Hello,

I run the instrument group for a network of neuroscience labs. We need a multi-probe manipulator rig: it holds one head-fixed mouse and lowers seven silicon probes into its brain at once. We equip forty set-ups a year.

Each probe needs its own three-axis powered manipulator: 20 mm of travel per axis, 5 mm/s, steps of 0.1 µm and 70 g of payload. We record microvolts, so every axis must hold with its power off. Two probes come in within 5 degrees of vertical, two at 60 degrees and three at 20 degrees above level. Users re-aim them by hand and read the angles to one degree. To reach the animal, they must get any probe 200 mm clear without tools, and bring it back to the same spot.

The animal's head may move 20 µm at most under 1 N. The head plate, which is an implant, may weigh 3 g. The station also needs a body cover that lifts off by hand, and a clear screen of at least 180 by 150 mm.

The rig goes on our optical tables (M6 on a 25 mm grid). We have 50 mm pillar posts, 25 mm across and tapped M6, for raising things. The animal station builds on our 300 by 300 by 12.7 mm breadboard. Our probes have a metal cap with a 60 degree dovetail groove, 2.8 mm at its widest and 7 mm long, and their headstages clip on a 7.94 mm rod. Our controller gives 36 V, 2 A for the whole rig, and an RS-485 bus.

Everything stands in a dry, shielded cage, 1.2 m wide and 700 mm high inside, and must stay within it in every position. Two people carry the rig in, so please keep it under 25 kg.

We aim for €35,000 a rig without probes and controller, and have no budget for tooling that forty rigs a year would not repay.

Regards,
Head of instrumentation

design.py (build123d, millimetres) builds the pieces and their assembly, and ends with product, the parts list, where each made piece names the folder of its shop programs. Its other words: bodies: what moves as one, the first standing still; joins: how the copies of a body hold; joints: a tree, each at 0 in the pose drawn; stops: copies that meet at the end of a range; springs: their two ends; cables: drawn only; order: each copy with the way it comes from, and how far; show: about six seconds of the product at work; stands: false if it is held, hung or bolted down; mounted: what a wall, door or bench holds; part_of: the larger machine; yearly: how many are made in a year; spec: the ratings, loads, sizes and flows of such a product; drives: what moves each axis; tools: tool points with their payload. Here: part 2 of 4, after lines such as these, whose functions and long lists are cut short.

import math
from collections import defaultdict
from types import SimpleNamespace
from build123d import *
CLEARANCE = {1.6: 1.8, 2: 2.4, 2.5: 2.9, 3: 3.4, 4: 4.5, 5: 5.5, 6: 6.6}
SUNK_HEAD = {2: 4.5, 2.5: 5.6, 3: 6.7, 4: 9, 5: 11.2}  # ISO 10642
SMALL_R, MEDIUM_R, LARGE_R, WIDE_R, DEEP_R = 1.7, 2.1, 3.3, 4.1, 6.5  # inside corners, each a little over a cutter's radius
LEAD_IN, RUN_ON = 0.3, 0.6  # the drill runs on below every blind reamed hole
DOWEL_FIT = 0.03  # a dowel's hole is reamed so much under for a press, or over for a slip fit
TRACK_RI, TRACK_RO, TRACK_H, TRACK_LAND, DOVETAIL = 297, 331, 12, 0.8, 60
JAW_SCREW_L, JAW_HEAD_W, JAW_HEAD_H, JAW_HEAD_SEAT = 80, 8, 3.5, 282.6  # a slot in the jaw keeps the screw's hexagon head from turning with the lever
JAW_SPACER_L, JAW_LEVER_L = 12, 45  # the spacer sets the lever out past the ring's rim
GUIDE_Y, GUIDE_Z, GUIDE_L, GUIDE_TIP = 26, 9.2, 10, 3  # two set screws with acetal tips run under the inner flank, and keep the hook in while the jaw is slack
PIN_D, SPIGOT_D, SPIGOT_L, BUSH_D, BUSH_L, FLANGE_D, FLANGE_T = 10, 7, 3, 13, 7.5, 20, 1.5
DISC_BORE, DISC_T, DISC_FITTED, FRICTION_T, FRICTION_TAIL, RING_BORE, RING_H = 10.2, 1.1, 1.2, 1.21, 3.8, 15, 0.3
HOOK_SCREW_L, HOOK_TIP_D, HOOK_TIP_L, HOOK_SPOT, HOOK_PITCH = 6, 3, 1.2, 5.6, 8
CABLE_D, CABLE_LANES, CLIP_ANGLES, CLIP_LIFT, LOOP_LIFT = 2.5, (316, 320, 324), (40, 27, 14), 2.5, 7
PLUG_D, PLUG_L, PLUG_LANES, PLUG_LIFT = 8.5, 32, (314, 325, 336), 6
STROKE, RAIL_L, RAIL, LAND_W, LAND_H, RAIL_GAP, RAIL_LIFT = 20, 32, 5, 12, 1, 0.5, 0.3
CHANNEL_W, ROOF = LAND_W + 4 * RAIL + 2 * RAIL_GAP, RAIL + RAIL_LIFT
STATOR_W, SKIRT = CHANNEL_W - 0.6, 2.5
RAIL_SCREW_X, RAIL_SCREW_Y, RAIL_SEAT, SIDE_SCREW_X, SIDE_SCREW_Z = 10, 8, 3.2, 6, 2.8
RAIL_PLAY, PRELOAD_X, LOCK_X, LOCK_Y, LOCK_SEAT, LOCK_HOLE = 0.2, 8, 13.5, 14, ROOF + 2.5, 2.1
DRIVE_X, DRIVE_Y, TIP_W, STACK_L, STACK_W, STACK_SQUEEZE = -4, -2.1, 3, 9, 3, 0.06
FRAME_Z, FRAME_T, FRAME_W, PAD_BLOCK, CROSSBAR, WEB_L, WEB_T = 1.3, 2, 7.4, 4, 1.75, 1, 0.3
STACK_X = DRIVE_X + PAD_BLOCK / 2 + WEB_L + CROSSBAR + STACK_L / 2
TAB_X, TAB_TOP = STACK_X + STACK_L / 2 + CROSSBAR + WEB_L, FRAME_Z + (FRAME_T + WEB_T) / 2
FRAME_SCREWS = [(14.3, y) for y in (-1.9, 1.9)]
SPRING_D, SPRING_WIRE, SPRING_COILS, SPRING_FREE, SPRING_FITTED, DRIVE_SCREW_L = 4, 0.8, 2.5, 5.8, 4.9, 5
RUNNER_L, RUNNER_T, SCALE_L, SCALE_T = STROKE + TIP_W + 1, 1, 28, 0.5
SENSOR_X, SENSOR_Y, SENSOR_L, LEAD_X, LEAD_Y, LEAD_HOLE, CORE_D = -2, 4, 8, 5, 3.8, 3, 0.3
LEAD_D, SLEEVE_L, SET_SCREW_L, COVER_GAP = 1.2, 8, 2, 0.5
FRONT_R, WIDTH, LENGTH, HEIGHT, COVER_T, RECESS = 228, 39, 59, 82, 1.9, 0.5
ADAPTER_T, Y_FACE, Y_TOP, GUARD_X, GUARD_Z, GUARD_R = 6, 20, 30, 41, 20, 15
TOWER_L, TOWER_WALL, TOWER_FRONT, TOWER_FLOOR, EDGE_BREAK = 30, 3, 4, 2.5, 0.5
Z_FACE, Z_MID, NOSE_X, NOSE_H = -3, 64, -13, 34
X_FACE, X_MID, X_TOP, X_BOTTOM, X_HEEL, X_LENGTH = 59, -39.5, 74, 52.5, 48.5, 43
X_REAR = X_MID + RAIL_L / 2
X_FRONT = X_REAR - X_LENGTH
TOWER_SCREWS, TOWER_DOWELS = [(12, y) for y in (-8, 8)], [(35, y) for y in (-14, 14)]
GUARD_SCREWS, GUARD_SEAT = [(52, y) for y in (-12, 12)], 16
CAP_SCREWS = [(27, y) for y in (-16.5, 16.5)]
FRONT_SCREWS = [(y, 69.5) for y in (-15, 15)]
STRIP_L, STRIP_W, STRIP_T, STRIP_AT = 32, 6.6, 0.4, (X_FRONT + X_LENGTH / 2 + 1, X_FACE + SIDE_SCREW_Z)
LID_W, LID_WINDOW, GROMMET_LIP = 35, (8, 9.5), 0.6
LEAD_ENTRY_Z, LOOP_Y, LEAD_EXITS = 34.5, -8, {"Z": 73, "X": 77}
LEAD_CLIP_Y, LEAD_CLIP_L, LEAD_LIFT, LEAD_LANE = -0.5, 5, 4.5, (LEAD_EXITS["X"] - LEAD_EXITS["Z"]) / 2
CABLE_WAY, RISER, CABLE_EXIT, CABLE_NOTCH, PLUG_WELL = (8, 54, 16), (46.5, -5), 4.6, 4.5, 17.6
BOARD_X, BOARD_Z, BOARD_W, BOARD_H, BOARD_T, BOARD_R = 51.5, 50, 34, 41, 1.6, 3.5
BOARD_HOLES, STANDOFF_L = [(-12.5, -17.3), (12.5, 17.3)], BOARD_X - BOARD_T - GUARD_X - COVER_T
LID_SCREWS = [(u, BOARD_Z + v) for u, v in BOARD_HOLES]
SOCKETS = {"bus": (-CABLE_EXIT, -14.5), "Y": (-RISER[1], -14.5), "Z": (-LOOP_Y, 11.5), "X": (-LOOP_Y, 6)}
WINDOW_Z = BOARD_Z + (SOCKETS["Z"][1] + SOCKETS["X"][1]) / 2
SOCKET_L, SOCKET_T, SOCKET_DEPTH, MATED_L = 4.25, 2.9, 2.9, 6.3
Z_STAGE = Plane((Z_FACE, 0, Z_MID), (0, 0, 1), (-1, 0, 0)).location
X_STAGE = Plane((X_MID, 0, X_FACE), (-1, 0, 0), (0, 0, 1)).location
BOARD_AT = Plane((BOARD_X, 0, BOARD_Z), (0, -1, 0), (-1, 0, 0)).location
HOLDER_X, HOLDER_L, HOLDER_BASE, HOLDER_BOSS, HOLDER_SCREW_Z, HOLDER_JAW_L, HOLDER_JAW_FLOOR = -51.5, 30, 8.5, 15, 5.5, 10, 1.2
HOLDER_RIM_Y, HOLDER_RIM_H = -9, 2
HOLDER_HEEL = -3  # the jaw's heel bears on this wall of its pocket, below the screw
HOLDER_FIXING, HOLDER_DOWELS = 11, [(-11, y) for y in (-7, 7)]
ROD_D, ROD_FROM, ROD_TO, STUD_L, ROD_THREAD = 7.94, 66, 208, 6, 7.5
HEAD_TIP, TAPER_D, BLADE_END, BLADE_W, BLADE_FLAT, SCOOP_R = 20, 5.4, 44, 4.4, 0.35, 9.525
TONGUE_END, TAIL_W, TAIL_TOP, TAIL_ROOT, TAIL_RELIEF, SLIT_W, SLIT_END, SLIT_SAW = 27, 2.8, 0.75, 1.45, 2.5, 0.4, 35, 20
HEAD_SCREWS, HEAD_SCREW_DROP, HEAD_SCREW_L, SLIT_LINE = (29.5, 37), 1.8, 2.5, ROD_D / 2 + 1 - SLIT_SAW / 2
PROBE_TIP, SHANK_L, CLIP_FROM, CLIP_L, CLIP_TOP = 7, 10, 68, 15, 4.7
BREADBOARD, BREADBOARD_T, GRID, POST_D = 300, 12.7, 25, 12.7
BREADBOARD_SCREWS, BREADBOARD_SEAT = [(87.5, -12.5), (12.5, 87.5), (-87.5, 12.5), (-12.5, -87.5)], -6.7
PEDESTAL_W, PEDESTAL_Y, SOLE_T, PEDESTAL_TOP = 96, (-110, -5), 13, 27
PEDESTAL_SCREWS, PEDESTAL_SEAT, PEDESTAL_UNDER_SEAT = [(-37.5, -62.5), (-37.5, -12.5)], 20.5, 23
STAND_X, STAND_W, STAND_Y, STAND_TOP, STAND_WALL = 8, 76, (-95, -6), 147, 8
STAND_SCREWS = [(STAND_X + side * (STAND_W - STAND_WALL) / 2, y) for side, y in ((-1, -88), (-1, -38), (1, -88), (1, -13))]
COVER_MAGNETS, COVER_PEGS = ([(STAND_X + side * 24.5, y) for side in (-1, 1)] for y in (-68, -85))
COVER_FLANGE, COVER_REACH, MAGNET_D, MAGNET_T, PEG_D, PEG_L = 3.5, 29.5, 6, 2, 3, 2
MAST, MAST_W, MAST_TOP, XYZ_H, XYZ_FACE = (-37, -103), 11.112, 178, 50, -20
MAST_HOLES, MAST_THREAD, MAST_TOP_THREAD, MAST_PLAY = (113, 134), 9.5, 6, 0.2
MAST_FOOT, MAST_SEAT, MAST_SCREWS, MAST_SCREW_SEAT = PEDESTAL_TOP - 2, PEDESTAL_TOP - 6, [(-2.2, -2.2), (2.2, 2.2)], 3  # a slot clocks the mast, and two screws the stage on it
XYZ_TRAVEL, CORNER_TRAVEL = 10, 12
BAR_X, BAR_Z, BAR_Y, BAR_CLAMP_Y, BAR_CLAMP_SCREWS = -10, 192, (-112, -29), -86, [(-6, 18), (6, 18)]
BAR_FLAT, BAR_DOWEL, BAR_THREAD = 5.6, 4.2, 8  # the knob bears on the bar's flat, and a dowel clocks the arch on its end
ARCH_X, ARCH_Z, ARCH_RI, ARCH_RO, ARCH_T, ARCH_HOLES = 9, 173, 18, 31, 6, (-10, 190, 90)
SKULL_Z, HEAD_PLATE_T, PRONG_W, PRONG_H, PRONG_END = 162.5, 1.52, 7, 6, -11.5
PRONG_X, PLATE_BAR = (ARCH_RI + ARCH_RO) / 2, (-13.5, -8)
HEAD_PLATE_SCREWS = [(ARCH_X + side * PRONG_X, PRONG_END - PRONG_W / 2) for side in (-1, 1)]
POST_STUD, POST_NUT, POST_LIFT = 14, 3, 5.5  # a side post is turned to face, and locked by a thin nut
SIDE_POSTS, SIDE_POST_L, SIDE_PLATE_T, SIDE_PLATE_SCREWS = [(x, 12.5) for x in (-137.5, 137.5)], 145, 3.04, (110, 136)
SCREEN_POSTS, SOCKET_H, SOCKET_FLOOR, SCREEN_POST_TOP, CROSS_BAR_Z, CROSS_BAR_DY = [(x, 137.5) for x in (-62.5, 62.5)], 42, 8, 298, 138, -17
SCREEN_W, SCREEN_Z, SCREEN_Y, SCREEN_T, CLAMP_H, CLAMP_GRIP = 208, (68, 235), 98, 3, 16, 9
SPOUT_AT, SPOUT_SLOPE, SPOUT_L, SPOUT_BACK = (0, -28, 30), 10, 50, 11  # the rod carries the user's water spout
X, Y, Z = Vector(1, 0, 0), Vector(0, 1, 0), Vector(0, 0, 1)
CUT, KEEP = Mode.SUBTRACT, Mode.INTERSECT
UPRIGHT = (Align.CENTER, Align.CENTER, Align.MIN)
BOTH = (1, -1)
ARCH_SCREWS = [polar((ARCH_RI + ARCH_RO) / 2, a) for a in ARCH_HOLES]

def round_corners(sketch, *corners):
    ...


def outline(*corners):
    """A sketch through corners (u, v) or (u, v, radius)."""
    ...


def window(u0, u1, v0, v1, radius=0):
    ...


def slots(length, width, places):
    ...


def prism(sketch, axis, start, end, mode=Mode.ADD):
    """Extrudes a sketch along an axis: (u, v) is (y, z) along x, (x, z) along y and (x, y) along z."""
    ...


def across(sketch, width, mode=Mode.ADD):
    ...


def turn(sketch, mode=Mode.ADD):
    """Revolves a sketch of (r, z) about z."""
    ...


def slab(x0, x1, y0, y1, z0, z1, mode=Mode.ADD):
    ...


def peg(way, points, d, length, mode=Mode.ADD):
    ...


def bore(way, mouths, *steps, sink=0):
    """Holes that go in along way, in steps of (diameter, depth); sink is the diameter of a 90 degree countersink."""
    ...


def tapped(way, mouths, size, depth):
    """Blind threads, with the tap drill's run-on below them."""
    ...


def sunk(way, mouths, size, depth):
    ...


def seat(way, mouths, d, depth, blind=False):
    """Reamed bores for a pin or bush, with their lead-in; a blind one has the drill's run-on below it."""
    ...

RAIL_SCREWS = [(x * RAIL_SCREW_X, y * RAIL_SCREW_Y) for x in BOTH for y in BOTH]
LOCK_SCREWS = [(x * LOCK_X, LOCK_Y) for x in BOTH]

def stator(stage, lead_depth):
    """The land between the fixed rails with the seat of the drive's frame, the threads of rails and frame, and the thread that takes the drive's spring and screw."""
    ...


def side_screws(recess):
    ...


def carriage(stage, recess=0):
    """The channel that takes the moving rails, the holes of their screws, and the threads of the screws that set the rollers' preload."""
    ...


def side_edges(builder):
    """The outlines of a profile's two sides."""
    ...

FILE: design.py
def make_tower():
    """Stands on the Y carriage; its front is the stator of the Z stage."""
    top = HEIGHT - COVER_T
    with BuildPart() as p:
        across(outline((0, Y_TOP), (WIDTH, Y_TOP), (WIDTH, 41, 2), (TOWER_L, 49, DEEP_R), (TOWER_L, top), (0, top)), WIDTH)
        chamfer([e for e in side_edges(p) if e.center().Z > Y_TOP + 1 and e.center().Z < top - 1], EDGE_BREAK)
        slab(Z_FACE, 0, -STATOR_W / 2, STATOR_W / 2, Y_TOP, top)
        stator(Z_STAGE, SLEEVE_L + 1)
        room = WIDTH / 2 - TOWER_WALL + 0.5
        prism(window(TOWER_FRONT, TOWER_L - TOWER_WALL, -room, room, DEEP_R), "z", Y_TOP + TOWER_FLOOR, top, CUT)
        for side in BOTH:  # label recesses
            prism(window(12, 20, 37, 77, SMALL_R), "y", side * WIDTH / 2, side * (WIDTH / 2 - 0.3), CUT)
        seat(Z, [(x, y, Y_TOP) for x, y in TOWER_DOWELS], 2 + DOWEL_FIT, 3.3, blind=True)
        bore(-X, [(TOWER_L, DRIVE_Y, Z_MID + DRIVE_X)], (CLEARANCE[5], TOWER_WALL))  # way to the drive's screw
        bore(X, [(Z_FACE, -LEAD_Y, LEAD_ENTRY_Z)], (LEAD_HOLE, SLEEVE_L))
        bore(-X, [(TOWER_L, LOOP_Y, z) for z in LEAD_EXITS.values()], (LEAD_HOLE, TOWER_WALL))
        bore(Z, [(x, y, Y_TOP) for x, y in TOWER_SCREWS], (CLEARANCE[2.5], TOWER_FLOOR))
        tapped(-Z, [(x, y, top) for x, y in CAP_SCREWS], 2, 4.8)
    return p.part


def make_tower_cap():
    w, tongue, nose = WIDTH / 2, LAND_W / 2 + RAIL, Z_FACE - ROOF + RUNNER_T + COVER_GAP
    with BuildPart() as p:
        prism(outline((0, -w), (TOWER_L, -w), (TOWER_L, w), (0, w), (0, tongue, 1), (nose, tongue), (nose, -tongue), (0, -tongue, 1)), "z", 0, COVER_T)
        sunk(-Z, [(x, y, COVER_T) for x, y in CAP_SCREWS], 2, COVER_T)
    return p.part


def make_nose():
    """Carriage of the Z stage; its beam is the stator of the X stage."""
    low, high, tip = Z_MID - NOSE_H / 2, Z_MID + NOSE_H / 2, X_MID - RAIL_L / 2
    with BuildPart() as p:
        slab(NOSE_X, Z_FACE + SKIRT, -WIDTH / 2, WIDTH / 2, low, high)
        across(outline((NOSE_X, low), (NOSE_X, X_FACE), (tip, X_FACE), (tip, X_BOTTOM), (-23, X_BOTTOM, DEEP_R), (-17, low)), STATOR_W)
        for side in BOTH:
            prism(window(NOSE_X + 3, 10, low + 5, high + 10, DEEP_R), "y", side * WIDTH / 2, side * (WIDTH / 2 - RECESS), CUT)
        carriage(Z_STAGE, RECESS)
        stator(X_STAGE, 12)
    return p.part


def make_x_carriage():
    with BuildPart() as p:
        across(outline((X_FRONT, X_BOTTOM), (X_REAR - 22, X_BOTTOM, DEEP_R), (X_REAR - 15, X_HEEL), (X_REAR, X_HEEL), (X_REAR, X_TOP), (X_FRONT, X_TOP)), WIDTH)
        chamfer([e for e in side_edges(p) if e.center().X > X_FRONT + 1], EDGE_BREAK)
        for side in BOTH:
            prism(slots(STRIP_L, STRIP_W, [STRIP_AT]), "y", side * WIDTH / 2, side * (WIDTH / 2 - RECESS), CUT)
        carriage(X_STAGE, RECESS)
        tapped(X, [(X_FRONT, y, z) for y, z in FRONT_SCREWS], 2, 4.8)
        tapped(-Z, [(HOLDER_X + HOLDER_FIXING, 0, X_TOP)], 2.5, 5)
        seat(-Z, [(HOLDER_X + x, y, X_TOP) for x, y in HOLDER_DOWELS], 2, 3, blind=True)
    return p.part


def make_cover_strip():
    """Self-adhesive film over the screws in each side of the X carriage."""
    with BuildPart() as p:
        prism(slots(STRIP_L - 0.4, STRIP_W - 0.4, [(0, 0)]), "z", 0, STRIP_T)
    return p.part


def make_front_plate():
    with BuildPart() as p:
        prism(window(-WIDTH / 2, WIDTH / 2, X_BOTTOM, X_TOP, 1), "z", 0, COVER_T)
        sunk(-Z, [(y, z, COVER_T) for y, z in FRONT_SCREWS], 2, COVER_T)
    return p.part


def make_guard():
    """The housing of the driver board, open toward the tower."""
    w, h, lid = LID_W / 2, BOARD_H / 2 + 0.5, GUARD_X + COVER_T
    with BuildPart() as p:
        across(outline((GUARD_X, GUARD_Z), (LENGTH, GUARD_Z), (LENGTH, HEIGHT, GUARD_R), (GUARD_X, HEIGHT)), WIDTH)
        chamfer([e for e in side_edges(p) if e.center().Z > GUARD_Z + 1], EDGE_BREAK)
        prism(window(-w, w, GUARD_Z + 1, HEIGHT - 2.5, LARGE_R), "x", GUARD_X, lid, CUT)
        prism(window(-w, w, BOARD_Z - h, BOARD_Z + h, LARGE_R), "x", GUARD_X, BOARD_X, CUT)
        prism(window(-w, w, BOARD_Z - h + 6.5, BOARD_Z + h - 6.5, LARGE_R), "x", GUARD_X, LENGTH - 2, CUT)
        tapped(X, [(BOARD_X, -u, BOARD_Z + v) for u, v in BOARD_HOLES], 2, 4)
        tapped(Z, [(x, y, GUARD_Z) for x, y in GUARD_SCREWS], 2.5, 4.7)
        slab(GUARD_X, LENGTH - 2, -PLUG_WELL / 2, PLUG_WELL / 2, GUARD_Z, BOARD_Z, CUT)  # the bus cable and the Y lead are laid in from below with their plugs on
        slab(LENGTH - 2, LENGTH, CABLE_EXIT - CABLE_NOTCH / 2, CABLE_EXIT + CABLE_NOTCH / 2, GUARD_Z, GUARD_Z + CABLE_NOTCH, CUT)
    return p.part


def lid_window(more=0):
    """The plugs of the Z and X leads pass through it, and their grommet closes it."""
    long, high = (size / 2 + more for size in LID_WINDOW)
    return window(-LOOP_Y - long, -LOOP_Y + long, WINDOW_Z - high, WINDOW_Z + high, 1 + more)


def make_guard_lid():
    w = LID_W / 2 - 0.3
    with BuildPart() as p:
        prism(window(-w, w, GUARD_Z + 1.3, HEIGHT - 2.8, LARGE_R), "z", 0, COVER_T)
        prism(lid_window(), "z", 0, COVER_T, CUT)
        sunk(-Z, [(y, z, COVER_T) for y, z in LID_SCREWS], 2, COVER_T)
    return p.part


def make_driver_board():
    with BuildPart() as p:
        prism(window(-BOARD_W / 2, BOARD_W / 2, -BOARD_H / 2, BOARD_H / 2, BOARD_R), "z", 0, BOARD_T)
        bore(Z, [(u, v, 0) for u, v in BOARD_HOLES], (2.2, BOARD_T))
    return p.part


# ---------------------------------------------------------------- rod holder and probe


def make_rod_holder():
    half, wall, back = HOLDER_L / 2, 9, -14.5
    with BuildPart() as p:
        prism(outline((-half, back, 1.5), (half, back, 1.5), (half, wall, 1.5), (6, wall, LARGE_R), (6, HOLDER_BOSS, 1.5), (-6, HOLDER_BOSS, 1.5), (-6, wall, LARGE_R), (-half, wall, 1.5)), "z", 0, 15)
        slab(-half, half, HOLDER_RIM_Y, ROD_D / 2, HOLDER_BASE, 15, CUT)
        slab(-half, half, back, HOLDER_RIM_Y, HOLDER_BASE + HOLDER_RIM_H, 15, CUT)
        slab(-half, half, wall, HOLDER_BOSS, HOLDER_BASE + 2, 15, CUT)
        prism(window(-HOLDER_JAW_L / 2 - SMALL_R, HOLDER_JAW_L / 2 + SMALL_R, back + 1.8, HOLDER_HEEL, SMALL_R), "z", HOLDER_JAW_FLOOR, HOLDER_BASE + HOLDER_RIM_H, CUT)
        bore(-Y, [(0, HOLDER_BOSS, HOLDER_SCREW_Z)], (CLEARANCE[3], HOLDER_BOSS - HOLDER_HEEL + 1))
        sunk(-Z, [(HOLDER_FIXING, 0, HOLDER_BASE)], 2.5, HOLDER_BASE)
        seat(Z, [(x, y, 0) for x, y in HOLDER_DOWELS], 2 + DOWEL_FIT, 3.3, blind=True)
    return p.part


def make_holder_jaw():
    """It tips about its heel; its lip leans at 45 degrees on the rod, and presses it into the holder's corner."""
    face, back, nose, top = -4.7, -10, -1.8, 17.6
    lip = lambda y: HOLDER_BASE + ROD_D / 2 + y + ROD_D / math.sqrt(2)
    with BuildPart() as p:
        heel = [(HOLDER_HEEL, HOLDER_JAW_FLOOR), (HOLDER_HEEL, 2.4), (face, 4.1, MEDIUM_R)]
        prism(outline((back, HOLDER_JAW_FLOOR), *heel, (face, lip(face), MEDIUM_R), (nose, lip(nose)), (nose, top), (back + 4, top), (back, top - 4)), "x", -HOLDER_JAW_L / 2, HOLDER_JAW_L / 2)
        bore(Y, [(0, back, HOLDER_SCREW_Z)], (3, HOLDER_HEEL - back))
    return p.part


def make_probe_rod():
    r, length = ROD_D / 2, ROD_TO - ROD_FROM
    with BuildPart() as p:
        turn(outline((0, 0), (r, 0), (r, length - 1.5), (r - 1.5, length), (0, length)))
        tapped(Z, [(0, 0, 0)], 4, ROD_THREAD)
    return p.part


def scoop(floor):
    """All that lies above a flat at u = floor, which runs out of the head in an arc; v is along the head."""
    with BuildSketch() as s:
        with Locations((floor + SCOOP_R, BLADE_END - ROD_FROM)):
            Circle(SCOOP_R)
            Rectangle(2 * SCOOP_R, BLADE_END, align=(Align.CENTER, Align.MAX))
    return s.sketch


def make_probe_head(undercuts=True):
    """Its shoulder is z = 0; the probe lies on the -x side of its blade."""
    tip, stop, slit = (v - ROD_FROM for v in (HEAD_TIP, TONGUE_END, SLIT_END))
    neck = TAIL_W / 2 - undercuts * (TAIL_ROOT - TAIL_TOP) / math.tan(math.radians(DOVETAIL))
    half = [(TAIL_TOP, TAIL_W / 2), (TAIL_ROOT, neck), (TAIL_ROOT, ROD_D), (-ROD_D, ROD_D)]
    with BuildPart() as p:
        turn(outline((0, tip), (TAPER_D / 2, tip), (ROD_D / 2, stop + 1), (ROD_D / 2, 0), (1.5, 0), (1.5, 1.3), (2, 1.3), (2, STUD_L - 0.5), (1.5, STUD_L), (0, STUD_L)))
        across(scoop(-BLADE_FLAT).mirror(Plane.YZ), ROD_D + 1, CUT)
        for flat in (scoop(BLADE_W / 2), scoop(BLADE_W / 2).mirror(Plane.YZ)):
            prism(flat, "x", -ROD_D, ROD_D, CUT)
        prism(outline(*half, *[(u, -v) for u, v in half[::-1]]), "z", tip, stop, CUT)
        slab(-ROD_D, TAIL_ROOT, -ROD_D, ROD_D, stop - TAIL_RELIEF, stop, CUT)  # the dovetail cutter runs out here
        tapped(-Y, [(HEAD_SCREW_DROP, BLADE_W / 2, v - ROD_FROM) for v in HEAD_SCREWS], 1.6, BLADE_W / 2)
        if undercuts:
            across(slots(2 * SLIT_SAW, SLIT_SAW, [Location((SLIT_LINE, slit - SLIT_SAW / 2), 90)]), SLIT_W, CUT)
    return p.part


# ---------------------------------------------------------------- animal station


def make_pedestal_sole():
    with BuildPart() as p:
        prism(window(-PEDESTAL_W / 2, PEDESTAL_W / 2, *PEDESTAL_Y, 2), "z", 0, SOLE_T)
        chamfer(p.faces().sort_by(Axis.Z)[-1].edges(), 1)
        bore(Z, [(x, y, 0) for x, y in PEDESTAL_SCREWS], (CLEARANCE[6], SOLE_T))
    return p.part


def make_pedestal():
    with BuildPart() as p:
        prism(window(-PEDESTAL_W / 2, PEDESTAL_W / 2, *PEDESTAL_Y, 2), "z", SOLE_T, PEDESTAL_TOP)
        prism(window(STAND_X - 20, STAND_X + 20, -42, -12, 5), "z", PEDESTAL_TOP, PEDESTAL_TOP + 4)
        with Locations((STAND_X, -72, PEDESTAL_TOP)), GridLocations(16, 16, 3, 3):
            bore(-Z, [(0, 0, 0)], (5, 5))
        bore(-Z, [(x, y, PEDESTAL_TOP) for x, y in PEDESTAL_SCREWS], (11, PEDESTAL_TOP - PEDESTAL_SEAT), (CLEARANCE[6], PEDESTAL_TOP))
        bore(Z, [(x, y, SOLE_T) for x, y in STAND_SCREWS], (6, PEDESTAL_UNDER_SEAT - SOLE_T), (3.2, PEDESTAL_TOP))
        bore(Z, [(*MAST, SOLE_T)], (7.5, MAST_SEAT - SOLE_T), (CLEARANCE[4], PEDESTAL_TOP))
        prism(slots(3 * MAST_W, MAST_W + MAST_PLAY, [Location((MAST[0], MAST[1] - 4), 90)]), "z", MAST_FOOT, PEDESTAL_TOP, CUT)
    return p.part


def make_stand():
    """The bridge that the mouse lies on, with fluted legs and a cup under its tail."""
    (front, back), w, inner = STAND_Y, STAND_W / 2, STAND_W / 2 - STAND_WALL
    with BuildPart() as p:
        with Locations((STAND_X, 0, 0)):
            slab(-w, w, front, back, PEDESTAL_TOP, STAND_TOP)
        prism(window(STAND_X - inner, STAND_X + inner, 0, STAND_TOP - STAND_WALL, 10), "y", front, back, CUT)
        flutes = [(STAND_X + side * x, y, PEDESTAL_TOP) for side in BOTH for x in (w + 8.5, inner - 8.5) for y in (-75, -52, -26)]
        peg(Z, flutes, 20, STAND_TOP - PEDESTAL_TOP - 18, CUT)
        for wall, mode in ((0, Mode.ADD), (2.5, CUT)):
            cup = [Plane.XY.offset(z) * window(STAND_X - half + wall, STAND_X + half - wall, front - reach + wall, front + 12 - 5 * wall, 5 - wall)
                   for z, half, reach in ((STAND_TOP - 24 + wall, 17, 20), (STAND_TOP - 2, 22, 27))]
            loft(cup, mode=mode)
        bore(Z, [(x, y, PEDESTAL_TOP) for x, y in STAND_SCREWS], (2.3, 11))
        bore(-Z, [(x, y, STAND_TOP) for x, y in COVER_MAGNETS], (MAGNET_D + 0.2, MAGNET_T))
        bore(-Z, [(x, y, STAND_TOP) for x, y in COVER_PEGS], (PEG_D + 0.5, PEG_L + 1), sink=PEG_D + 1.5)
    return p.part


def make_body_cover():
    """A half tube over the mouse, which narrows toward its neck; about the tube's axis."""
    front, waist, neck, wall = STAND_Y[0], -50, -14, 2.5
    with BuildPart() as p:
        with Locations(Rot(-90, 0, 0)):
            add(revolve(Plane.XZ * outline((20 - wall, front), (20, front), (20, waist), (15, neck), (15 - wall, neck), (20 - wall, waist)), Axis.Z, mode=Mode.PRIVATE))
        slab(-30, 30, front, 0, -30, 0, CUT)
        for side in BOTH:
            slab(side * 19, side * COVER_REACH, front, waist - 5, 0, COVER_FLANGE)
        prism(slots(16, 4, [(0, y) for y in (-54, -44, -34, -24)]), "z", 0, 25, CUT)
        bore(Z, [(x - STAND_X, y, 0) for x, y in COVER_MAGNETS], (MAGNET_D + 0.2, MAGNET_T))
        peg(-Z, [(x - STAND_X, y, 0) for x, y in COVER_PEGS], PEG_D, PEG_L)
    return p.part


def make_mast():
    length = MAST_TOP - MAST_FOOT
    with BuildPart() as p:
        Box(MAST_W, MAST_W, length, align=UPRIGHT)
        tapped(Z, [(0, 0, 0)], 4, MAST_THREAD)
        tapped(-Z, [(x, y, length) for x, y in MAST_SCREWS], 2.5, MAST_TOP_THREAD)
        bore(Y, [(0, -MAST_W / 2, z - MAST_FOOT) for z in MAST_HOLES], (CLEARANCE[3], MAST_W))
    return p.part


def make_bar_clamp():
    """About the head bar's axis."""
    w, top = BAR_X - XYZ_FACE, 29
    with BuildPart() as p:
        across(window(-w, w, -11, top, 2), 20)
        seat(Y, [(0, -10, 0)], POST_D + 0.1, 20)
        bore(-Z, [(0, 0, top)], (3.4, 14), (3, top))
        bore(-X, [(w, y, z) for y, z in BAR_CLAMP_SCREWS], (6, 5), (CLEARANCE[3], 2 * w))
    return p.part


def make_head_bar():
    """From its free end; its flat looks toward +x."""
    length = BAR_Y[1] - BAR_Y[0]
    with BuildPart() as p:
        Cylinder(POST_D / 2, length, align=UPRIGHT)
        chamfer(p.edges().filter_by(GeomType.CIRCLE), LEAD_IN)
        slab(BAR_FLAT, POST_D, -POST_D, POST_D, 10, 42, CUT)
        tapped(Z, [(0, 0, 0)], 4, BAR_THREAD)
        tapped(-Z, [(0, 0, length)], 4, BAR_THREAD)
        seat(-Z, [(BAR_DOWEL, 0, length)], 2, 3, blind=True)
    return p.part


def make_head_arch():
    """Bridges the mouse's neck, and carries its head plate on two prongs; about the arch's centre, with z toward the head bar."""
    eye, top, face = (BAR_X - ARCH_X, BAR_Z - ARCH_Z), SKULL_Z - ARCH_Z, BAR_Y[1] + ARCH_T
    prongs = [window(side * PRONG_X - PRONG_W / 2, side * PRONG_X + PRONG_W / 2, top - PRONG_H, top) for side in BOTH]
    with BuildSketch() as shape:
        Circle(ARCH_RO)
        with Locations(eye):
            Circle(7.5)
        Circle(ARCH_RI, mode=CUT)
        add(window(-40, 40, top, 40), mode=KEEP)
        add(prongs)
        round_corners(shape, (eye[0] - 7, eye[1] - 2, LARGE_R), (eye[0] + 2, eye[1] + 7, LARGE_R), *[(side * (PRONG_X - PRONG_W / 2), top, LARGE_R) for side in BOTH])
        add([outline((side * PRONG_X, top), (side * math.sqrt(ARCH_RO**2 - top**2), top), (side * (PRONG_X + PRONG_W / 2), top - PRONG_H)) for side in BOTH])
    with BuildPart() as p:
        prism(shape.sketch, "z", 0, ARCH_T)
        for prong in prongs:
            prism(prong, "z", face - PRONG_END, 0)
        bore(Z, [(*eye, 0)], (CLEARANCE[4], ARCH_T))
        bore(Z, [(x, y, 0) for x, y in ARCH_SCREWS], (3, ARCH_T))
        bore(-Y, [(x - ARCH_X, top, face - y) for x, y in HEAD_PLATE_SCREWS], (3, PRONG_H))
        seat(-Z, [(eye[0], eye[1] + BAR_DOWEL, ARCH_T)], 2 + DOWEL_FIT, 3.3, blind=True)
    return p.part


def make_head_plate():
    """About the arcs' axis: a bar between two lugs, with a fork that is cemented behind the opening in the skull; it sweeps back under the low probes"""
    (left, y), (right, _) = HEAD_PLATE_SCREWS
    (back, front), lug = PLATE_BAR, PRONG_W / 2
    with BuildSketch() as shape:
        add(outline((left - lug, y - lug, 2), (left + lug, y - lug, 2), (-5, back, 3), (right - 3 * lug, back, 3), (right - lug, y - lug, 2), (right + lug, y - lug, 2),
                    (right + lug, y + lug, 2), (right - 3 * lug, front, 3), (5, front, 1), (5, -3), (-5, -3), (-5, front + 1, 1), (left + lug, y + lug, 3), (left - lug, y + lug, 2)))
        Circle(5, mode=CUT)
    with BuildPart() as p:
        prism(shape.sketch, "z", 0, HEAD_PLATE_T)
        bore(Z, [(x, y, 0) for x, y in HEAD_PLATE_SCREWS], (CLEARANCE[3], HEAD_PLATE_T))
    return p.part


def make_side_post():
    """Its M6 stud goes into the breadboard."""
    r = POST_D / 2
    with BuildPart() as p:
        turn(outline((0, -POST_STUD), (2.3, -POST_STUD), (3, 0.7 - POST_STUD), (3, -2), (2.3, -2), (2.3, 0), (r, 0), (r, SIDE_POST_L - 0.5), (r - 0.5, SIDE_POST_L), (0, SIDE_POST_L)))
        bore(-X, [(r, 0, z) for z in SIDE_PLATE_SCREWS], (4, POST_D))
    return p.part


def make_side_plate():
    """(u, v) is (y, z) from the foot of its post."""
    with BuildPart() as p:
        prism(outline((-6, 53, 2), (33, 53, 2), (33, 173, 2), (-18, 173, 6), (-18, SIDE_POST_L, 2), (-6, SIDE_POST_L, 2)), "z", 0, SIDE_PLATE_T)
        prism(slots(16, 4.5, [Location((-10, 159), 90)]), "z", 0, SIDE_PLATE_T, CUT)
        bore(Z, [(0, z, 0) for z in SIDE_PLATE_SCREWS], (CLEARANCE[4], SIDE_PLATE_T))
    return p.part


def make_screen():
    with BuildPart() as p:
        prism(window(-SCREEN_W / 2, SCREEN_W / 2, *SCREEN_Z, 2), "z", 0, SCREEN_T)
    return p.part


def screen_grip():
    """The slot for the screen's edge, open toward +z with its floor at z = 0, and the thread of the screw that pinches it."""
    slab(-30, 30, -0.5, SCREEN_T, 0, CLAMP_GRIP, CUT)
    bore(Y, [(0, -7, CLAMP_GRIP / 2)], (4, 7))


def make_screen_clamp():
    """About the screen's edge."""
    post, low = SCREEN_POSTS[0][1] - SCREEN_Y, CLAMP_GRIP - CLAMP_H
    with BuildPart() as p:
        prism(window(-10, 10, -7, post + 13, 3), "z", low, CLAMP_GRIP)
        screen_grip()
        seat(-Z, [(0, post, CLAMP_GRIP)], POST_D + 0.1, CLAMP_H)
        bore(-Y, [(0, post + 13, 0)], (4, 13))
    return p.part


def make_edge_clip():
    """Sits on the screen's edge; the user's light sensor or speaker goes into its cup"""
    with BuildPart() as p:
        prism(window(-12, 12, -7, 9, 3), "z", -14, CLAMP_GRIP)
        screen_grip()
        bore(Y, [(0, -7, -7.5)], (9, 6))
    return p.part


# ---------------------------------------------------------------- bought parts


def socket(top, flats, depth):
    with BuildSketch() as key:
        RegularPolygon(flats / 2, 6, major_radius=False)
    prism(key.sketch, "z", top - depth, top, CUT)


def shank(size, length):
    return [(0, -length), (0.38 * size, -length), (size / 2, 0.12 * size - length)]


def cap_screw(size, length):
    head, key = {1.6: (3, 1.5), 2: (3.8, 1.5), 2.5: (4.5, 2), 3: (5.5, 2.5), 4: (7, 3), 5: (8.5, 4), 6: (10, 5)}[size]
    with BuildPart() as p:
        turn(outline(*shank(size, length), (size / 2, 0), (head / 2, 0), (head / 2, size), (0, size)))
        socket(size, key, 0.55 * size)
    return p.part


def sunk_screw(size, length):
    head, key = SUNK_HEAD[size], {2: 1.3, 2.5: 1.5, 3: 2, 4: 2.5, 5: 3}[size]
    with BuildPart() as p:
        turn(outline(*shank(size, length), (size / 2, (size - head) / 2), (head / 2, 0), (0, 0)))
        socket(0, key, 0.38 * size)
    return p.part


def button_screw(size, length):
    head, key, high = 1.9 * size, {2.5: 1.5, 3: 2, 4: 2.5}[size], 0.55 * size
    with BuildPart() as p:
        turn(outline(*shank(size, length), (size / 2, 0), (head / 2, 0), (head / 2, 0.15 * high), (0.42 * head, 0.5 * high), (0.25 * head, high), (0, high)))
        socket(high, key, 0.35 * size)
    return p.part


def set_screw(size, length):
    with BuildPart() as p:
        turn(outline(*shank(size, length), (size / 2, 0), (0, 0)))
        socket(0, 0.45 * size, 0.6 * size)
    return p.part


def guide_screw():
    """The centre of its round tip is z = 0."""
    with BuildPart() as p:
        Sphere(GUIDE_TIP / 2)
        peg(Z, [(0, 0, 0)], GUIDE_TIP, 1)
        peg(Z, [(0, 0, 1)], 4, GUIDE_L)
        socket(1 + GUIDE_L, 2, 2.4)
    return p.part


def hook_screw():
    """The face of its brass tip is z = 0."""
    with BuildPart() as p:
        peg(Z, [(0, 0, 0)], HOOK_TIP_D, HOOK_TIP_L)
        peg(Z, [(0, 0, HOOK_TIP_L)], 5, HOOK_SCREW_L)
        socket(HOOK_TIP_L + HOOK_SCREW_L, 2.5, 3)
    return p.part


def jaw_screw():
    """The bearing face of its hexagon head is z = 0."""
    with BuildPart() as p:
        hexagon(JAW_HEAD_W, 5, JAW_HEAD_H)
        turn(outline(*shank(5, JAW_SCREW_L), (2.5, JAW_HEAD_H), (0, JAW_HEAD_H)))
    return p.part


def clamping_lever():
    """The face of its hub is z = 0, and its handle points along x."""
    with BuildPart() as p:
        peg(Z, [(0, 0, 0)], 13, 20)
        prism(slots(JAW_LEVER_L, 7, [(JAW_LEVER_L / 2, 0)]), "z", 13, 20)
        bore(Z, [(0, 0, 0)], (5, 11))
    return p.part


def hexagon(flats, bore_d, height):
    with BuildSketch() as s:
        RegularPolygon(flats / 2, 6, major_radius=False)
        Circle(bore_d / 2, mode=CUT)
    prism(s.sketch, "z", 0, height)


def thin_nut():
    with BuildPart() as p:
        hexagon(10, 6, POST_NUT)
        turn(outline((0, 0), (5, 0), (5.8, 0.62), (5.8, POST_NUT - 0.62), (5, POST_NUT), (0, POST_NUT)), KEEP)
    return p.part


def standoff():
    with BuildPart() as p:
        hexagon(4, 2, STANDOFF_L)
        peg(Z, [(0, 0, -5)], 2, 7)
    return p.part

def disc_spring():
    """As fitted; its outer rim stands on z = 0."""
    with BuildPart() as p:
        turn(outline((DISC_BORE / 2, DISC_FITTED - DISC_T), (FLANGE_D / 2, 0), (FLANGE_D / 2, DISC_T), (DISC_BORE / 2, DISC_FITTED)))
    return p.part


def tapping_screw(length):
    with BuildPart() as p:
        turn(outline((0, -length), (0.3, -length), (1.45, 2.3 - length), (1.45, 0), (2.75, 0), (2.75, 1.4), (1.8, 2.4), (0, 2.4)))
        for w, h in ((3, 0.6), (0.6, 3)):
            slab(-w / 2, w / 2, -h / 2, h / 2, 1.2, 2.4, CUT)
    return p.part


def knurled_screw(size, length, head):
    with BuildPart() as p:
        turn(outline(*shank(size, length), (size / 2, 0), (size, 0), (size, 2), (head / 2, 2), (head / 2, 8), (0, 8)))
        with Locations((0, 0, 2)), PolarLocations(head / 2 + 0.3, 8):
            Cylinder(0.9, 6, align=UPRIGHT, mode=CUT)
    return p.part


def washer(bore_d, outside, thickness):
    with BuildPart() as p:
        turn(window(bore_d / 2, outside / 2, 0, thickness))
    return p.part


def dowel(d, length):
    with BuildPart() as p:
        Cylinder(d / 2, length, align=UPRIGHT)
        chamfer(p.edges().filter_by(GeomType.CIRCLE), d / 10)
    return p.part


def rollers(size):
    """The section that the crossed rollers fill between the two vees."""
    y, z = LAND_W / 2 + RAIL + RAIL_GAP / 2, ROOF / 2
    return outline((y - size, z), (y, z - size), (y + size, z), (y, z + size))


def fixed_rail():
    inner, outer = LAND_W / 2, LAND_W / 2 + RAIL
    with BuildPart() as p:
        slab(-RAIL_L / 2, RAIL_L / 2, inner, outer, 0, RAIL)
        prism(rollers(1.4), "x", -STROKE / 2 - 1, STROKE / 2 + 1)
        slab(-STROKE / 2 - 1, STROKE / 2 + 1, outer - 0.8, outer, RAIL - 0.7, RAIL, CUT)  # the end stops
        bore(-Z, [(x, y, RAIL) for x, y in RAIL_SCREWS if y > 0], (3.2, RAIL - RAIL_SEAT), (CLEARANCE[1.6], RAIL))
    return p.part


def moving_rail():
    outer = CHANNEL_W / 2
    with BuildPart() as p:
        slab(-RAIL_L / 2, RAIL_L / 2, outer - RAIL, outer, RAIL_LIFT, ROOF)
        prism(rollers(1.445), "x", -RAIL_L / 2, RAIL_L / 2, CUT)
        slab(-1, 1, outer - RAIL - 1.1, outer - RAIL, RAIL - 0.55, RAIL)
        bore(-Y, [(x * SIDE_SCREW_X, outer, SIDE_SCREW_Z) for x in BOTH], (2, 4.1))
        bore(-Z, [(x, y, ROOF) for x, y in LOCK_SCREWS], (1.6, RAIL))
        for end in BOTH:  # the heads of its end screws
            mouth = [(end * RAIL_L / 2, outer - 2, SIDE_SCREW_Z)]
            bore(-end * X, mouth, (3.2, 0.6))
            peg(-end * X, mouth, 2.8, 0.6)
            bore(-end * X, mouth, (1.3, 0.5))
    return p.part


def strip(length, width, thickness):
    with BuildPart() as p:
        Box(length, width, thickness, align=UPRIGHT)
    return p.part


def grommet():
    """The strain relief that is moulded on the cable; its flanges lie on both sides of the guard's wall, and the base shuts it in."""
    half = CABLE_NOTCH / 2
    with BuildPart() as p:
        slab(-2, 0, -half, half, -half, half)
        for x in (-3, 0):
            slab(x, x + 1, -half - 1, half + 1, -half, half + 1)
        bore(X, [(-3, 0, 0)], (CABLE_D, 4))
    return p.part


def lead_grommet():
    """In the lid's frame. It is slit to take the leads, and grips them; its lips lie on both faces of the lid, the inner one right behind the plugs."""
    with BuildPart() as p:
        prism(lid_window(0.05), "z", 0, COVER_T)
        for start in (-GROMMET_LIP, COVER_T):
            prism(lid_window(GROMMET_LIP), "z", start, start + GROMMET_LIP)
        bore(Z, [(-LOOP_Y, BOARD_Z + SOCKETS[name][1], -GROMMET_LIP) for name in "ZX"], (LEAD_D, COVER_T + 2 * GROMMET_LIP))
    return p.part


def magnet():
    with BuildPart() as p:
        Cylinder(MAGNET_D / 2, MAGNET_T, align=UPRIGHT)
    return p.part


def sleeve():
    """It lines a lead's hole, and grips the lead."""
    with BuildPart() as p:
        turn(window(LEAD_D / 2, LEAD_HOLE / 2 + 0.05, -SLEEVE_L, 0))
    return p.part


def board_socket(poles):
    """Its floor is z = 0, and it opens toward +z."""
    with BuildPart() as p:
        Box(poles + 2, SOCKET_T, SOCKET_L, align=UPRIGHT)
        plug_nose(poles, CUT)
    return p.part


def plug_nose(poles, mode=Mode.ADD):
    """It lies off centre, with a rib at each side as its key."""
    w = poles / 2 + 0.3
    slab(-w, w, -0.8, 1.1, SOCKET_L - SOCKET_DEPTH, SOCKET_L, mode)
    slab(-w - 0.3, w + 0.3, 0.3, 1.1, SOCKET_L - SOCKET_DEPTH, SOCKET_L, mode)


def board_plug(poles):
    with BuildPart() as p:
        slab(-poles / 2 - 0.5, poles / 2 + 0.5, -1.4, 1.4, SOCKET_L, MATED_L)
        plug_nose(poles)
    return p.part


def cable_plug():
    """M8, four poles (IEC 61076-2-104), keyed by their places; its mouth is z = 0."""
    with BuildPart() as p:
        turn(outline((0, 6), (2.9, 6), (2.9, 0), (3.25, 0), (3.25, 7), (PLUG_D / 2, 7), (PLUG_D / 2, PLUG_L - 8), (2.5, PLUG_L), (0, PLUG_L)))
        peg(Z, [(side * x, y, 1) for side in BOTH for x, y in ((1.7, -0.5), (1.1, 1.45))], 1, 5)
    return p.part


def cable_clip(d, lift, lanes, length=12):
    """Its adhesive foot is z = 0; what it holds snaps in from above, and runs along y."""
    half = length / 2
    with BuildPart() as p:
        slab(lanes[0] - d / 2 - 1, lanes[-1] + d / 2 + 1, -half, half, 0, lift + 0.4 * d + 0.5)
        bore(Y, [(x, -half, lift) for x in lanes], (d, length))
        for x in lanes:
            slab(x - 0.42 * d, x + 0.42 * d, -half, half, lift, lift + d, CUT)
    return p.part


def probe():
    """Shank, base with its dovetail cap, and flex; x counts from the target."""
    base, lift, play = PROBE_TIP + SHANK_L, ROD_D / 2 + 0.1, 0.05
    neck = TAIL_W / 2 - (TAIL_ROOT - play - TAIL_TOP) / math.tan(math.radians(DOVETAIL))
    line = [(TONGUE_END, -0.2), (BLADE_END - 2, -0.2), (BLADE_END + 7, lift), (CLIP_FROM - 4, lift), (CLIP_FROM - 0.5, CLIP_TOP + 0.1), (CLIP_FROM + 0.5, CLIP_TOP + 0.1)]
    with BuildPart() as p:
        slab(PROBE_TIP, base, -0.15, 0.15, -0.1, 0.1)
        slab(base, TONGUE_END, -1.75, 1.75, -BLADE_FLAT, 0.5)
        slab(HEAD_TIP, TONGUE_END, -2, 2, play - TAIL_ROOT, -BLADE_FLAT)
        prism(outline((-TAIL_W / 2, -TAIL_TOP), (-neck, play - TAIL_ROOT), (neck, play - TAIL_ROOT), (TAIL_W / 2, -TAIL_TOP)), "x", HEAD_TIP, TONGUE_END, CUT)
        across(outline(*line, *[(x, z + 0.25) for x, z in line[::-1]]), 3.5)
    return p.part


def headstage_clip():
    with BuildPart() as p:
        prism(outline((-6, -5.6, 3), (6, -5.6, 3), (6, CLIP_TOP + 1.4, 1.5), (-6, CLIP_TOP + 1.4, 1.5)), "x", 0, CLIP_L)
        bore(X, [(0, 0, 0)], (ROD_D, CLIP_L))
        slab(0, CLIP_L, -3, 3, -6, 0, CUT)
        slab(0, CLIP_L, -4, 4, CLIP_TOP, CLIP_TOP + 0.8, CUT)  # two lips grip the headstage
        slab(0, CLIP_L, -3.4, 3.4, CLIP_TOP, CLIP_TOP + 2, CUT)
    return p.part


def breadboard():
    with BuildPart() as p:
        Box(BREADBOARD, BREADBOARD, BREADBOARD_T, align=(Align.CENTER, Align.CENTER, Align.MAX))
        with GridLocations(GRID, GRID, 12, 12):
            bore(-Z, [(0, 0, 0)], (6, BREADBOARD_T))
        bore(-Z, [(x, y, 0) for x, y in BREADBOARD_SCREWS], (11, -BREADBOARD_SEAT), (CLEARANCE[6], BREADBOARD_T))
    return p.part


def post(length, stud=0):
    with BuildPart() as p:
        Cylinder(POST_D / 2, length, align=UPRIGHT)
        chamfer(p.edges().filter_by(GeomType.CIRCLE), 0.5)
        if stud:
            peg(Z, [(0, 0, length)], 4, stud)
    return p.part


def post_holder():
    with BuildPart() as p:
        turn(outline((0, -8), (3, -8), (3, 0), (12.5, 0), (12.5, SOCKET_H), (POST_D / 2, SOCKET_H), (POST_D / 2, SOCKET_FLOOR), (0, SOCKET_FLOOR)))
        peg(-Y, [(0, -10, SOCKET_H - 10)], 6, 8)
        peg(-Y, [(0, -18, SOCKET_H - 10)], 13, 7)
    return p.part


def right_angle_clamp():
    with BuildPart() as p:
        peg(-Y, [(0, 12, 0)], 22, 24 - CROSS_BAR_DY)
        peg(Y, [(0, 12, 0)], 13, 9)
        peg(-Y, [(0, CROSS_BAR_DY - 12, 0)], 13, 7)
        bore(Z, [(0, 0, -12)], (POST_D, 24))
        bore(X, [(-12, CROSS_BAR_DY, 0)], (POST_D, 24))
    return p.part


def swivel_clamp():
    """About the top of its post."""
    x, y, z = SPOUT_AT
    with BuildPart() as p:
        peg(Z, [(0, 0, -20)], 16, 40)
        peg(-Y, [(0, 10, 14)], 18, 20 - y)
        slab(-9, 9, y - 8, y + 8, 14, z + 7)
        peg(X, [(9, y, 18)], 12, 12)
        bore(Z, [(0, 0, -20)], (POST_D, 20))
        with Locations(Pos(x, y, z) * Rot(0, SPOUT_SLOPE, 0)):
            bore(X, [(-25, 0, 0)], (8, 50))
    return p.part


def slideway(at, length, travel, mode=Mode.ADD):
    """A bought slide's dovetail along x with its stop pin, or the groove and the slot that take them."""
    play, run = (0.02, travel) if mode == CUT else (0, 0)
    section = outline((-3 - play, 0), (3 + play, 0), (4.7 + play, 3 + play), (-4.7 - play, 3 + play))
    extrude(at * (Plane.YZ * section), length / 2, both=True, mode=mode)
    with Locations(at):
        slab(-1 - run / 2, 1 + run / 2, -1 - 10 * play, 1 + 10 * play, 3, 4.5 + 10 * play, mode)


def xyz_stage(level):
    """About the top of the mast: its base, and its slides along y, x and z."""
    left, face, right, (front, back) = -16, 10, XYZ_FACE - MAST[0], (-13, 27)
    x0, x1, z0, z1 = ((left, face, 0, 9), (left, face, 9, 23), (left, face, 23, XYZ_H), (face, right, 24 + XYZ_TRAVEL / 2, XYZ_H))[level]
    with BuildPart() as p:
        slab(x0, x1, front, back, z0, z1)
        if level:
            slideway(XYZ_WAYS[level - 1], 60, XYZ_TRAVEL, CUT)
        if level < 3:
            slideway(XYZ_WAYS[level], (back - front, face - left, 21)[level], XYZ_TRAVEL)
            bore(Z, [(x, y, 0) for x, y in MAST_SCREWS], (CLEARANCE[2.5], XYZ_H))
            bore(Z, [(x, y, MAST_SCREW_SEAT) for x, y in MAST_SCREWS], (4.8, XYZ_H))
        if level == 1:  # the knobs of its lead screws are drawn as part of the slides
            peg(-X, [(left, 0, 14)], 9, 13)
        if level == 3:
            peg(Z, [(right - 3, 14, XYZ_H)], 4, 8)
            peg(Z, [(right - 3, 14, XYZ_H + 8)], 9, 10)
            bore(-X, XYZ_HOLES, (3, 7))
    return p.part


def corner_stage(level):
    with BuildPart() as p:
        slab(-16, 11, -22, 35, *((0, 9), (9, 19))[level])
        slideway(CORNER_WAY, 57, CORNER_TRAVEL, CUT if level else Mode.ADD)
        if level:
            peg(Z, [(-8, 8, 19)], 6, 6)
            peg(X, [(11, 14, 11)], 15, 3)
        else:
            peg(-Z, [(0, 0, 0)], 6, 8)
    return p.part


XYZ_WAYS, CORNER_WAY = [Plane(*way).location for way in (((-9.5, 7, 9), Y, Z), ((-3, 14, 23), X, Z), ((10, 1, 39.5), Z, X))], Plane((-2.5, 6.5, 9), Y, Z).location
XYZ_HOLES = [(XYZ_FACE - MAST[0], BAR_CLAMP_Y + y - MAST[1], BAR_Z + z - MAST_TOP) for y, z in BAR_CLAMP_SCREWS]

# ---------------------------------------------------------------- where each copy goes, and in which order

PLACES, BODIES = defaultdict(list), defaultdict(list, frame=[])
JOINS, JOINTS, STOPS, DRIVES, TOOLS, CABLES, SPRINGS, ORDER, LAST, MOUNTED = [], [], [], [], [], [], [], [], [], []


def point(at, p=(0, 0, 0)):
    return [round(v, 4) for v in (at * Pos(*p)).position]


def way(at, v):
    return [round(c, 6) for c in ((at * Pos(*v)).position - at.position).normalized()]


def facing(p, v):
    return Plane(p, z_dir=v).location


def place(piece, body, *places):
    PLACES[piece] += places
    names = [f"{piece}-{len(PLACES[piece]) - k}" for k in reversed(range(len(places)))]
    BODIES[body] += names
    return names


def put(steps, names, at, v, travel=60):
    steps.append({"put": names, "from": way(at, v), "travel": travel})
    return names


def lead_in(steps, names, at, *moves):
    """Copies that come in by several straight moves, listed from their place outward."""
    steps.append({"put": names, "path": [[round(move.length * c, 4) for c in way(at, move)] for move in moves]})
    return names


def fit(steps, piece, body, at, v, travel=60):
    """One copy at its place, brought in from the side v of its own frame."""
    return put(steps, place(piece, body, at), at, v, travel)[0]


def screws(steps, piece, body, at, seats, v, travel=30):
    """Screws whose heads bear at the seats and look along v."""
    return put(steps, place(piece, body, *[at * facing(p, v) for p in seats]), at, v, travel)


def add_group(steps, name, own, **how):
    steps += [{"group": name, "steps": own}, {"put": ["@" + name], **how}]


def joint(name, kind, on, moves, at, p, v, **more):
    JOINTS.append({"name": name, "type": kind, "on": on, "moves": moves, "at": point(at, p), "axis": way(at, v), **more})


def cable(d, *through):
    CABLES.append({"d": d, "finish": "black rubber", "through": [[body, point(at, p), way(at, v)] for body, at, p, v in through]})


def line_hole(steps, piece, body, mouth):
    JOINS.append([fit(steps, "Lead sleeve", body, mouth, Z, 20), piece, "press"])


def build_stage(steps, name, on, stator_copy, at, setting, make_carriage, recess=0, side_screw="Cover screw"):
    """Guides, drive and encoder on a stator, then the carriage; make_carriage(steps) puts that piece and gives its name."""
    moved, line, seat_z = at * Pos(setting, 0, 0), at * Pos(0, DRIVE_Y, 0), FRAME_Z - SPRING_FITTED
    drive = line * Pos(DRIVE_X, 0, 0)
    line_hole(steps, stator_copy, on, at * Pos(LEAD_X, LEAD_Y, LAND_H))  # the lead goes through bare end first, and is soldered to read head and stack
    for turned in (Rot(0, 0, 0), Rot(0, 0, 180)):
        rails = put(steps, place("Fixed rail", on, at * turned) + place("Moving rail", name, moved * turned), at, Z)
    screws(steps, "Rail screw", on, at, [(x, y, RAIL_SEAT) for x, y in RAIL_SCREWS], Z)
    cartridge = []
    frame = fit(cartridge, "Drive frame", on, line, Z)
    stack = fit(cartridge, "Piezo stack", on, line * Pos(STACK_X, 0, FRAME_Z), Z, 20)
    tip = fit(cartridge, "Friction pad", on, drive * Pos(0, 0, FRAME_Z + FRAME_T), Z, 20)
    add_group(steps, name + " drive", cartridge, **{"from": way(at, Z), "travel": 60})
    screws(steps, "Frame screw", on, line, [(x, y, TAB_TOP) for x, y in FRAME_SCREWS], Z)
    sensor = fit(steps, "Read head", on, at * Pos(SENSOR_X, SENSOR_Y, LAND_H), Z)
    own = []
    body = make_carriage(own)
    runner, scale_ = put(own, place("Runner", name, moved * Pos(DRIVE_X, DRIVE_Y, ROOF - RUNNER_T)) + place("Encoder scale", name, moved * Pos(SENSOR_X, SENSOR_Y, ROOF - SCALE_T)), at, -Z, 30)
    add_group(steps, name + " carriage", own, **{"from": way(at, Z), "travel": 60})
    screws(steps, side_screw, name, moved, side_screws(recess), -Y)
    screws(steps, "Preload screw", name, moved, [(x * PRELOAD_X, CHANNEL_W / 2 + SET_SCREW_L, SIDE_SCREW_Z) for x in BOTH], Y)  # set with threadlocker, as are all screws of a stage
    screws(steps, "Rail screw", name, moved, [(x, y, LOCK_SEAT) for x, y in LOCK_SCREWS], Z, 60)
    # The spring goes in last, from behind; its screw is turned in until the carriage slips at 11 N
    spring = fit(steps, "Drive spring", on, drive * Pos(0, 0, seat_z), -Z, 50)
    screws(steps, "Drive screw", on, drive, [(0, 0, seat_z - DRIVE_SCREW_L)], -Z, 50)
    SPRINGS.append({"copy": spring, "from": [on, point(drive, (0, 0, seat_z))], "to": [on, point(drive, (0, 0, FRAME_Z))]})
    JOINS.extend([a, b, "glue"] for a, b in ((stack, frame), (tip, frame), (sensor, stator_copy), (runner, body), (scale_, body)))
    joint(name, "slide", on, name, at, (0, 0, ROOF / 2), X, range=[-STROKE / 2 - setting, STROKE / 2 - setting])
    STOPS.extend({"joint": name, "at": end * STROKE / 2 - setting, "between": rails} for end in BOTH)
    # There is no brake: the drive's own friction holds the axis without power
    DRIVES.append({"joint": name, "by": [stack, runner], "rated": 5, "peak": 6, "speed": 5, "brake": True})
    top, arch = FRAME_Z + FRAME_T, FRAME_Z + FRAME_T + 0.5
    for side in BOTH:  # two of the lead's cores go over the frame to the stack's electrodes
        x = LEAD_X + side * (LEAD_D - CORE_D) / 2
        cable(CORE_D, (on, at, (x, LEAD_Y, LAND_H), (side / 3, 0, 1)), (on, at, (x + side / 2, LEAD_Y - 3, arch), -Y), (on, at, (STACK_X + side, DRIVE_Y + side / 2, top + CORE_D / 2), (0, -1, -0.2)))
    cable(2 * CORE_D, (on, at, (LEAD_X, LEAD_Y + CORE_D, LAND_H), Z), (on, at, (SENSOR_X + SENSOR_L / 2, SENSOR_Y, top), -X))  # the other four, to the read head's pads
    return body


def socket_place(at, name):
    """The floor of a socket on the board; z is the way that its plug comes out."""
    on_board = at * BOARD_AT * Pos(*SOCKETS[name], BOARD_T)
    return on_board if name in "ZX" else on_board * Pos(0, SOCKET_L / 2, SOCKET_T / 2) * Rot(90, 0, 0)


def build_guard(steps, n, at):
    """The guard goes on the base before the tower, so that its front is open for the plugs and for the lid's screws."""
    own, base = [], f"slider {n}"
    guard = fit(own, "Guard", base, at, Z)
    JOINS.append([fit(own, "Thermal pad", base, at * Plane((LENGTH - 2, 0, BOARD_Z), Y, -X).location, Z, 30), guard, "glue"])  # by its adhesive face
    stuffed = []
    board = fit(stuffed, "Driver board", base, at * BOARD_AT, Z)
    sockets = {name: place("Bus socket" if name == "bus" else "Stage socket", base, socket_place(at, name))[0] for name in SOCKETS}
    JOINS.extend([copy, board, "solder"] for copy in put(stuffed, list(sockets.values()), at, -X))
    add_group(own, f"board {n}", stuffed, **{"from": way(at, -X), "travel": 30})
    screws(own, "Standoff", base, at * BOARD_AT, [(u, v, BOARD_T) for u, v in BOARD_HOLES], Z)

    def plug_in(order, name, *moves):
        plug = place("Bus plug" if name == "bus" else "Stage plug", base, socket_place(at, name))
        JOINS.append([*lead_in(order, plug, at, *moves), sockets[name], "press"])

    plug_in(own, "bus", -30 * Z)
    fit(own, "Grommet", base, at * Pos(LENGTH, CABLE_EXIT, GUARD_Z + CABLE_NOTCH / 2), -Z, 20)
    add_group(steps, f"guard {n}", own, **{"from": way(at, Z), "travel": 40})
    screws(steps, "Guard screw", base, at, [(u, v, GUARD_SEAT) for u, v in GUARD_SCREWS], -Z)
    plug_in(steps, "Y", -4 * Z, -4 * X, 8 * Z, -60 * X)
    lid_at = at * Plane((GUARD_X + COVER_T, 0, 0), -Y, -X).location
    lid = lead_in(steps, place("Guard lid", base, lid_at), at, -(COVER_T + 0.05) * X, 70 * Z)[0]
    screws(steps, "Cover screw", base, at, [(GUARD_X, -u, v) for u, v in LID_SCREWS], -X)
    for name in "ZX":  # through the lid's window, while the finished tower lies beside the base on its leads' loops
        plug_in(steps, name, -60 * X)
    JOINS.append([fit(steps, "Lead grommet", base, lid_at, Z, 30), lid, "press"])
    JOINS.append([fit(steps, "Lead clip", base, at * Plane((GUARD_X, LEAD_CLIP_Y, WINDOW_Z), Z, -X).location, Z, 30), lid, "glue"])
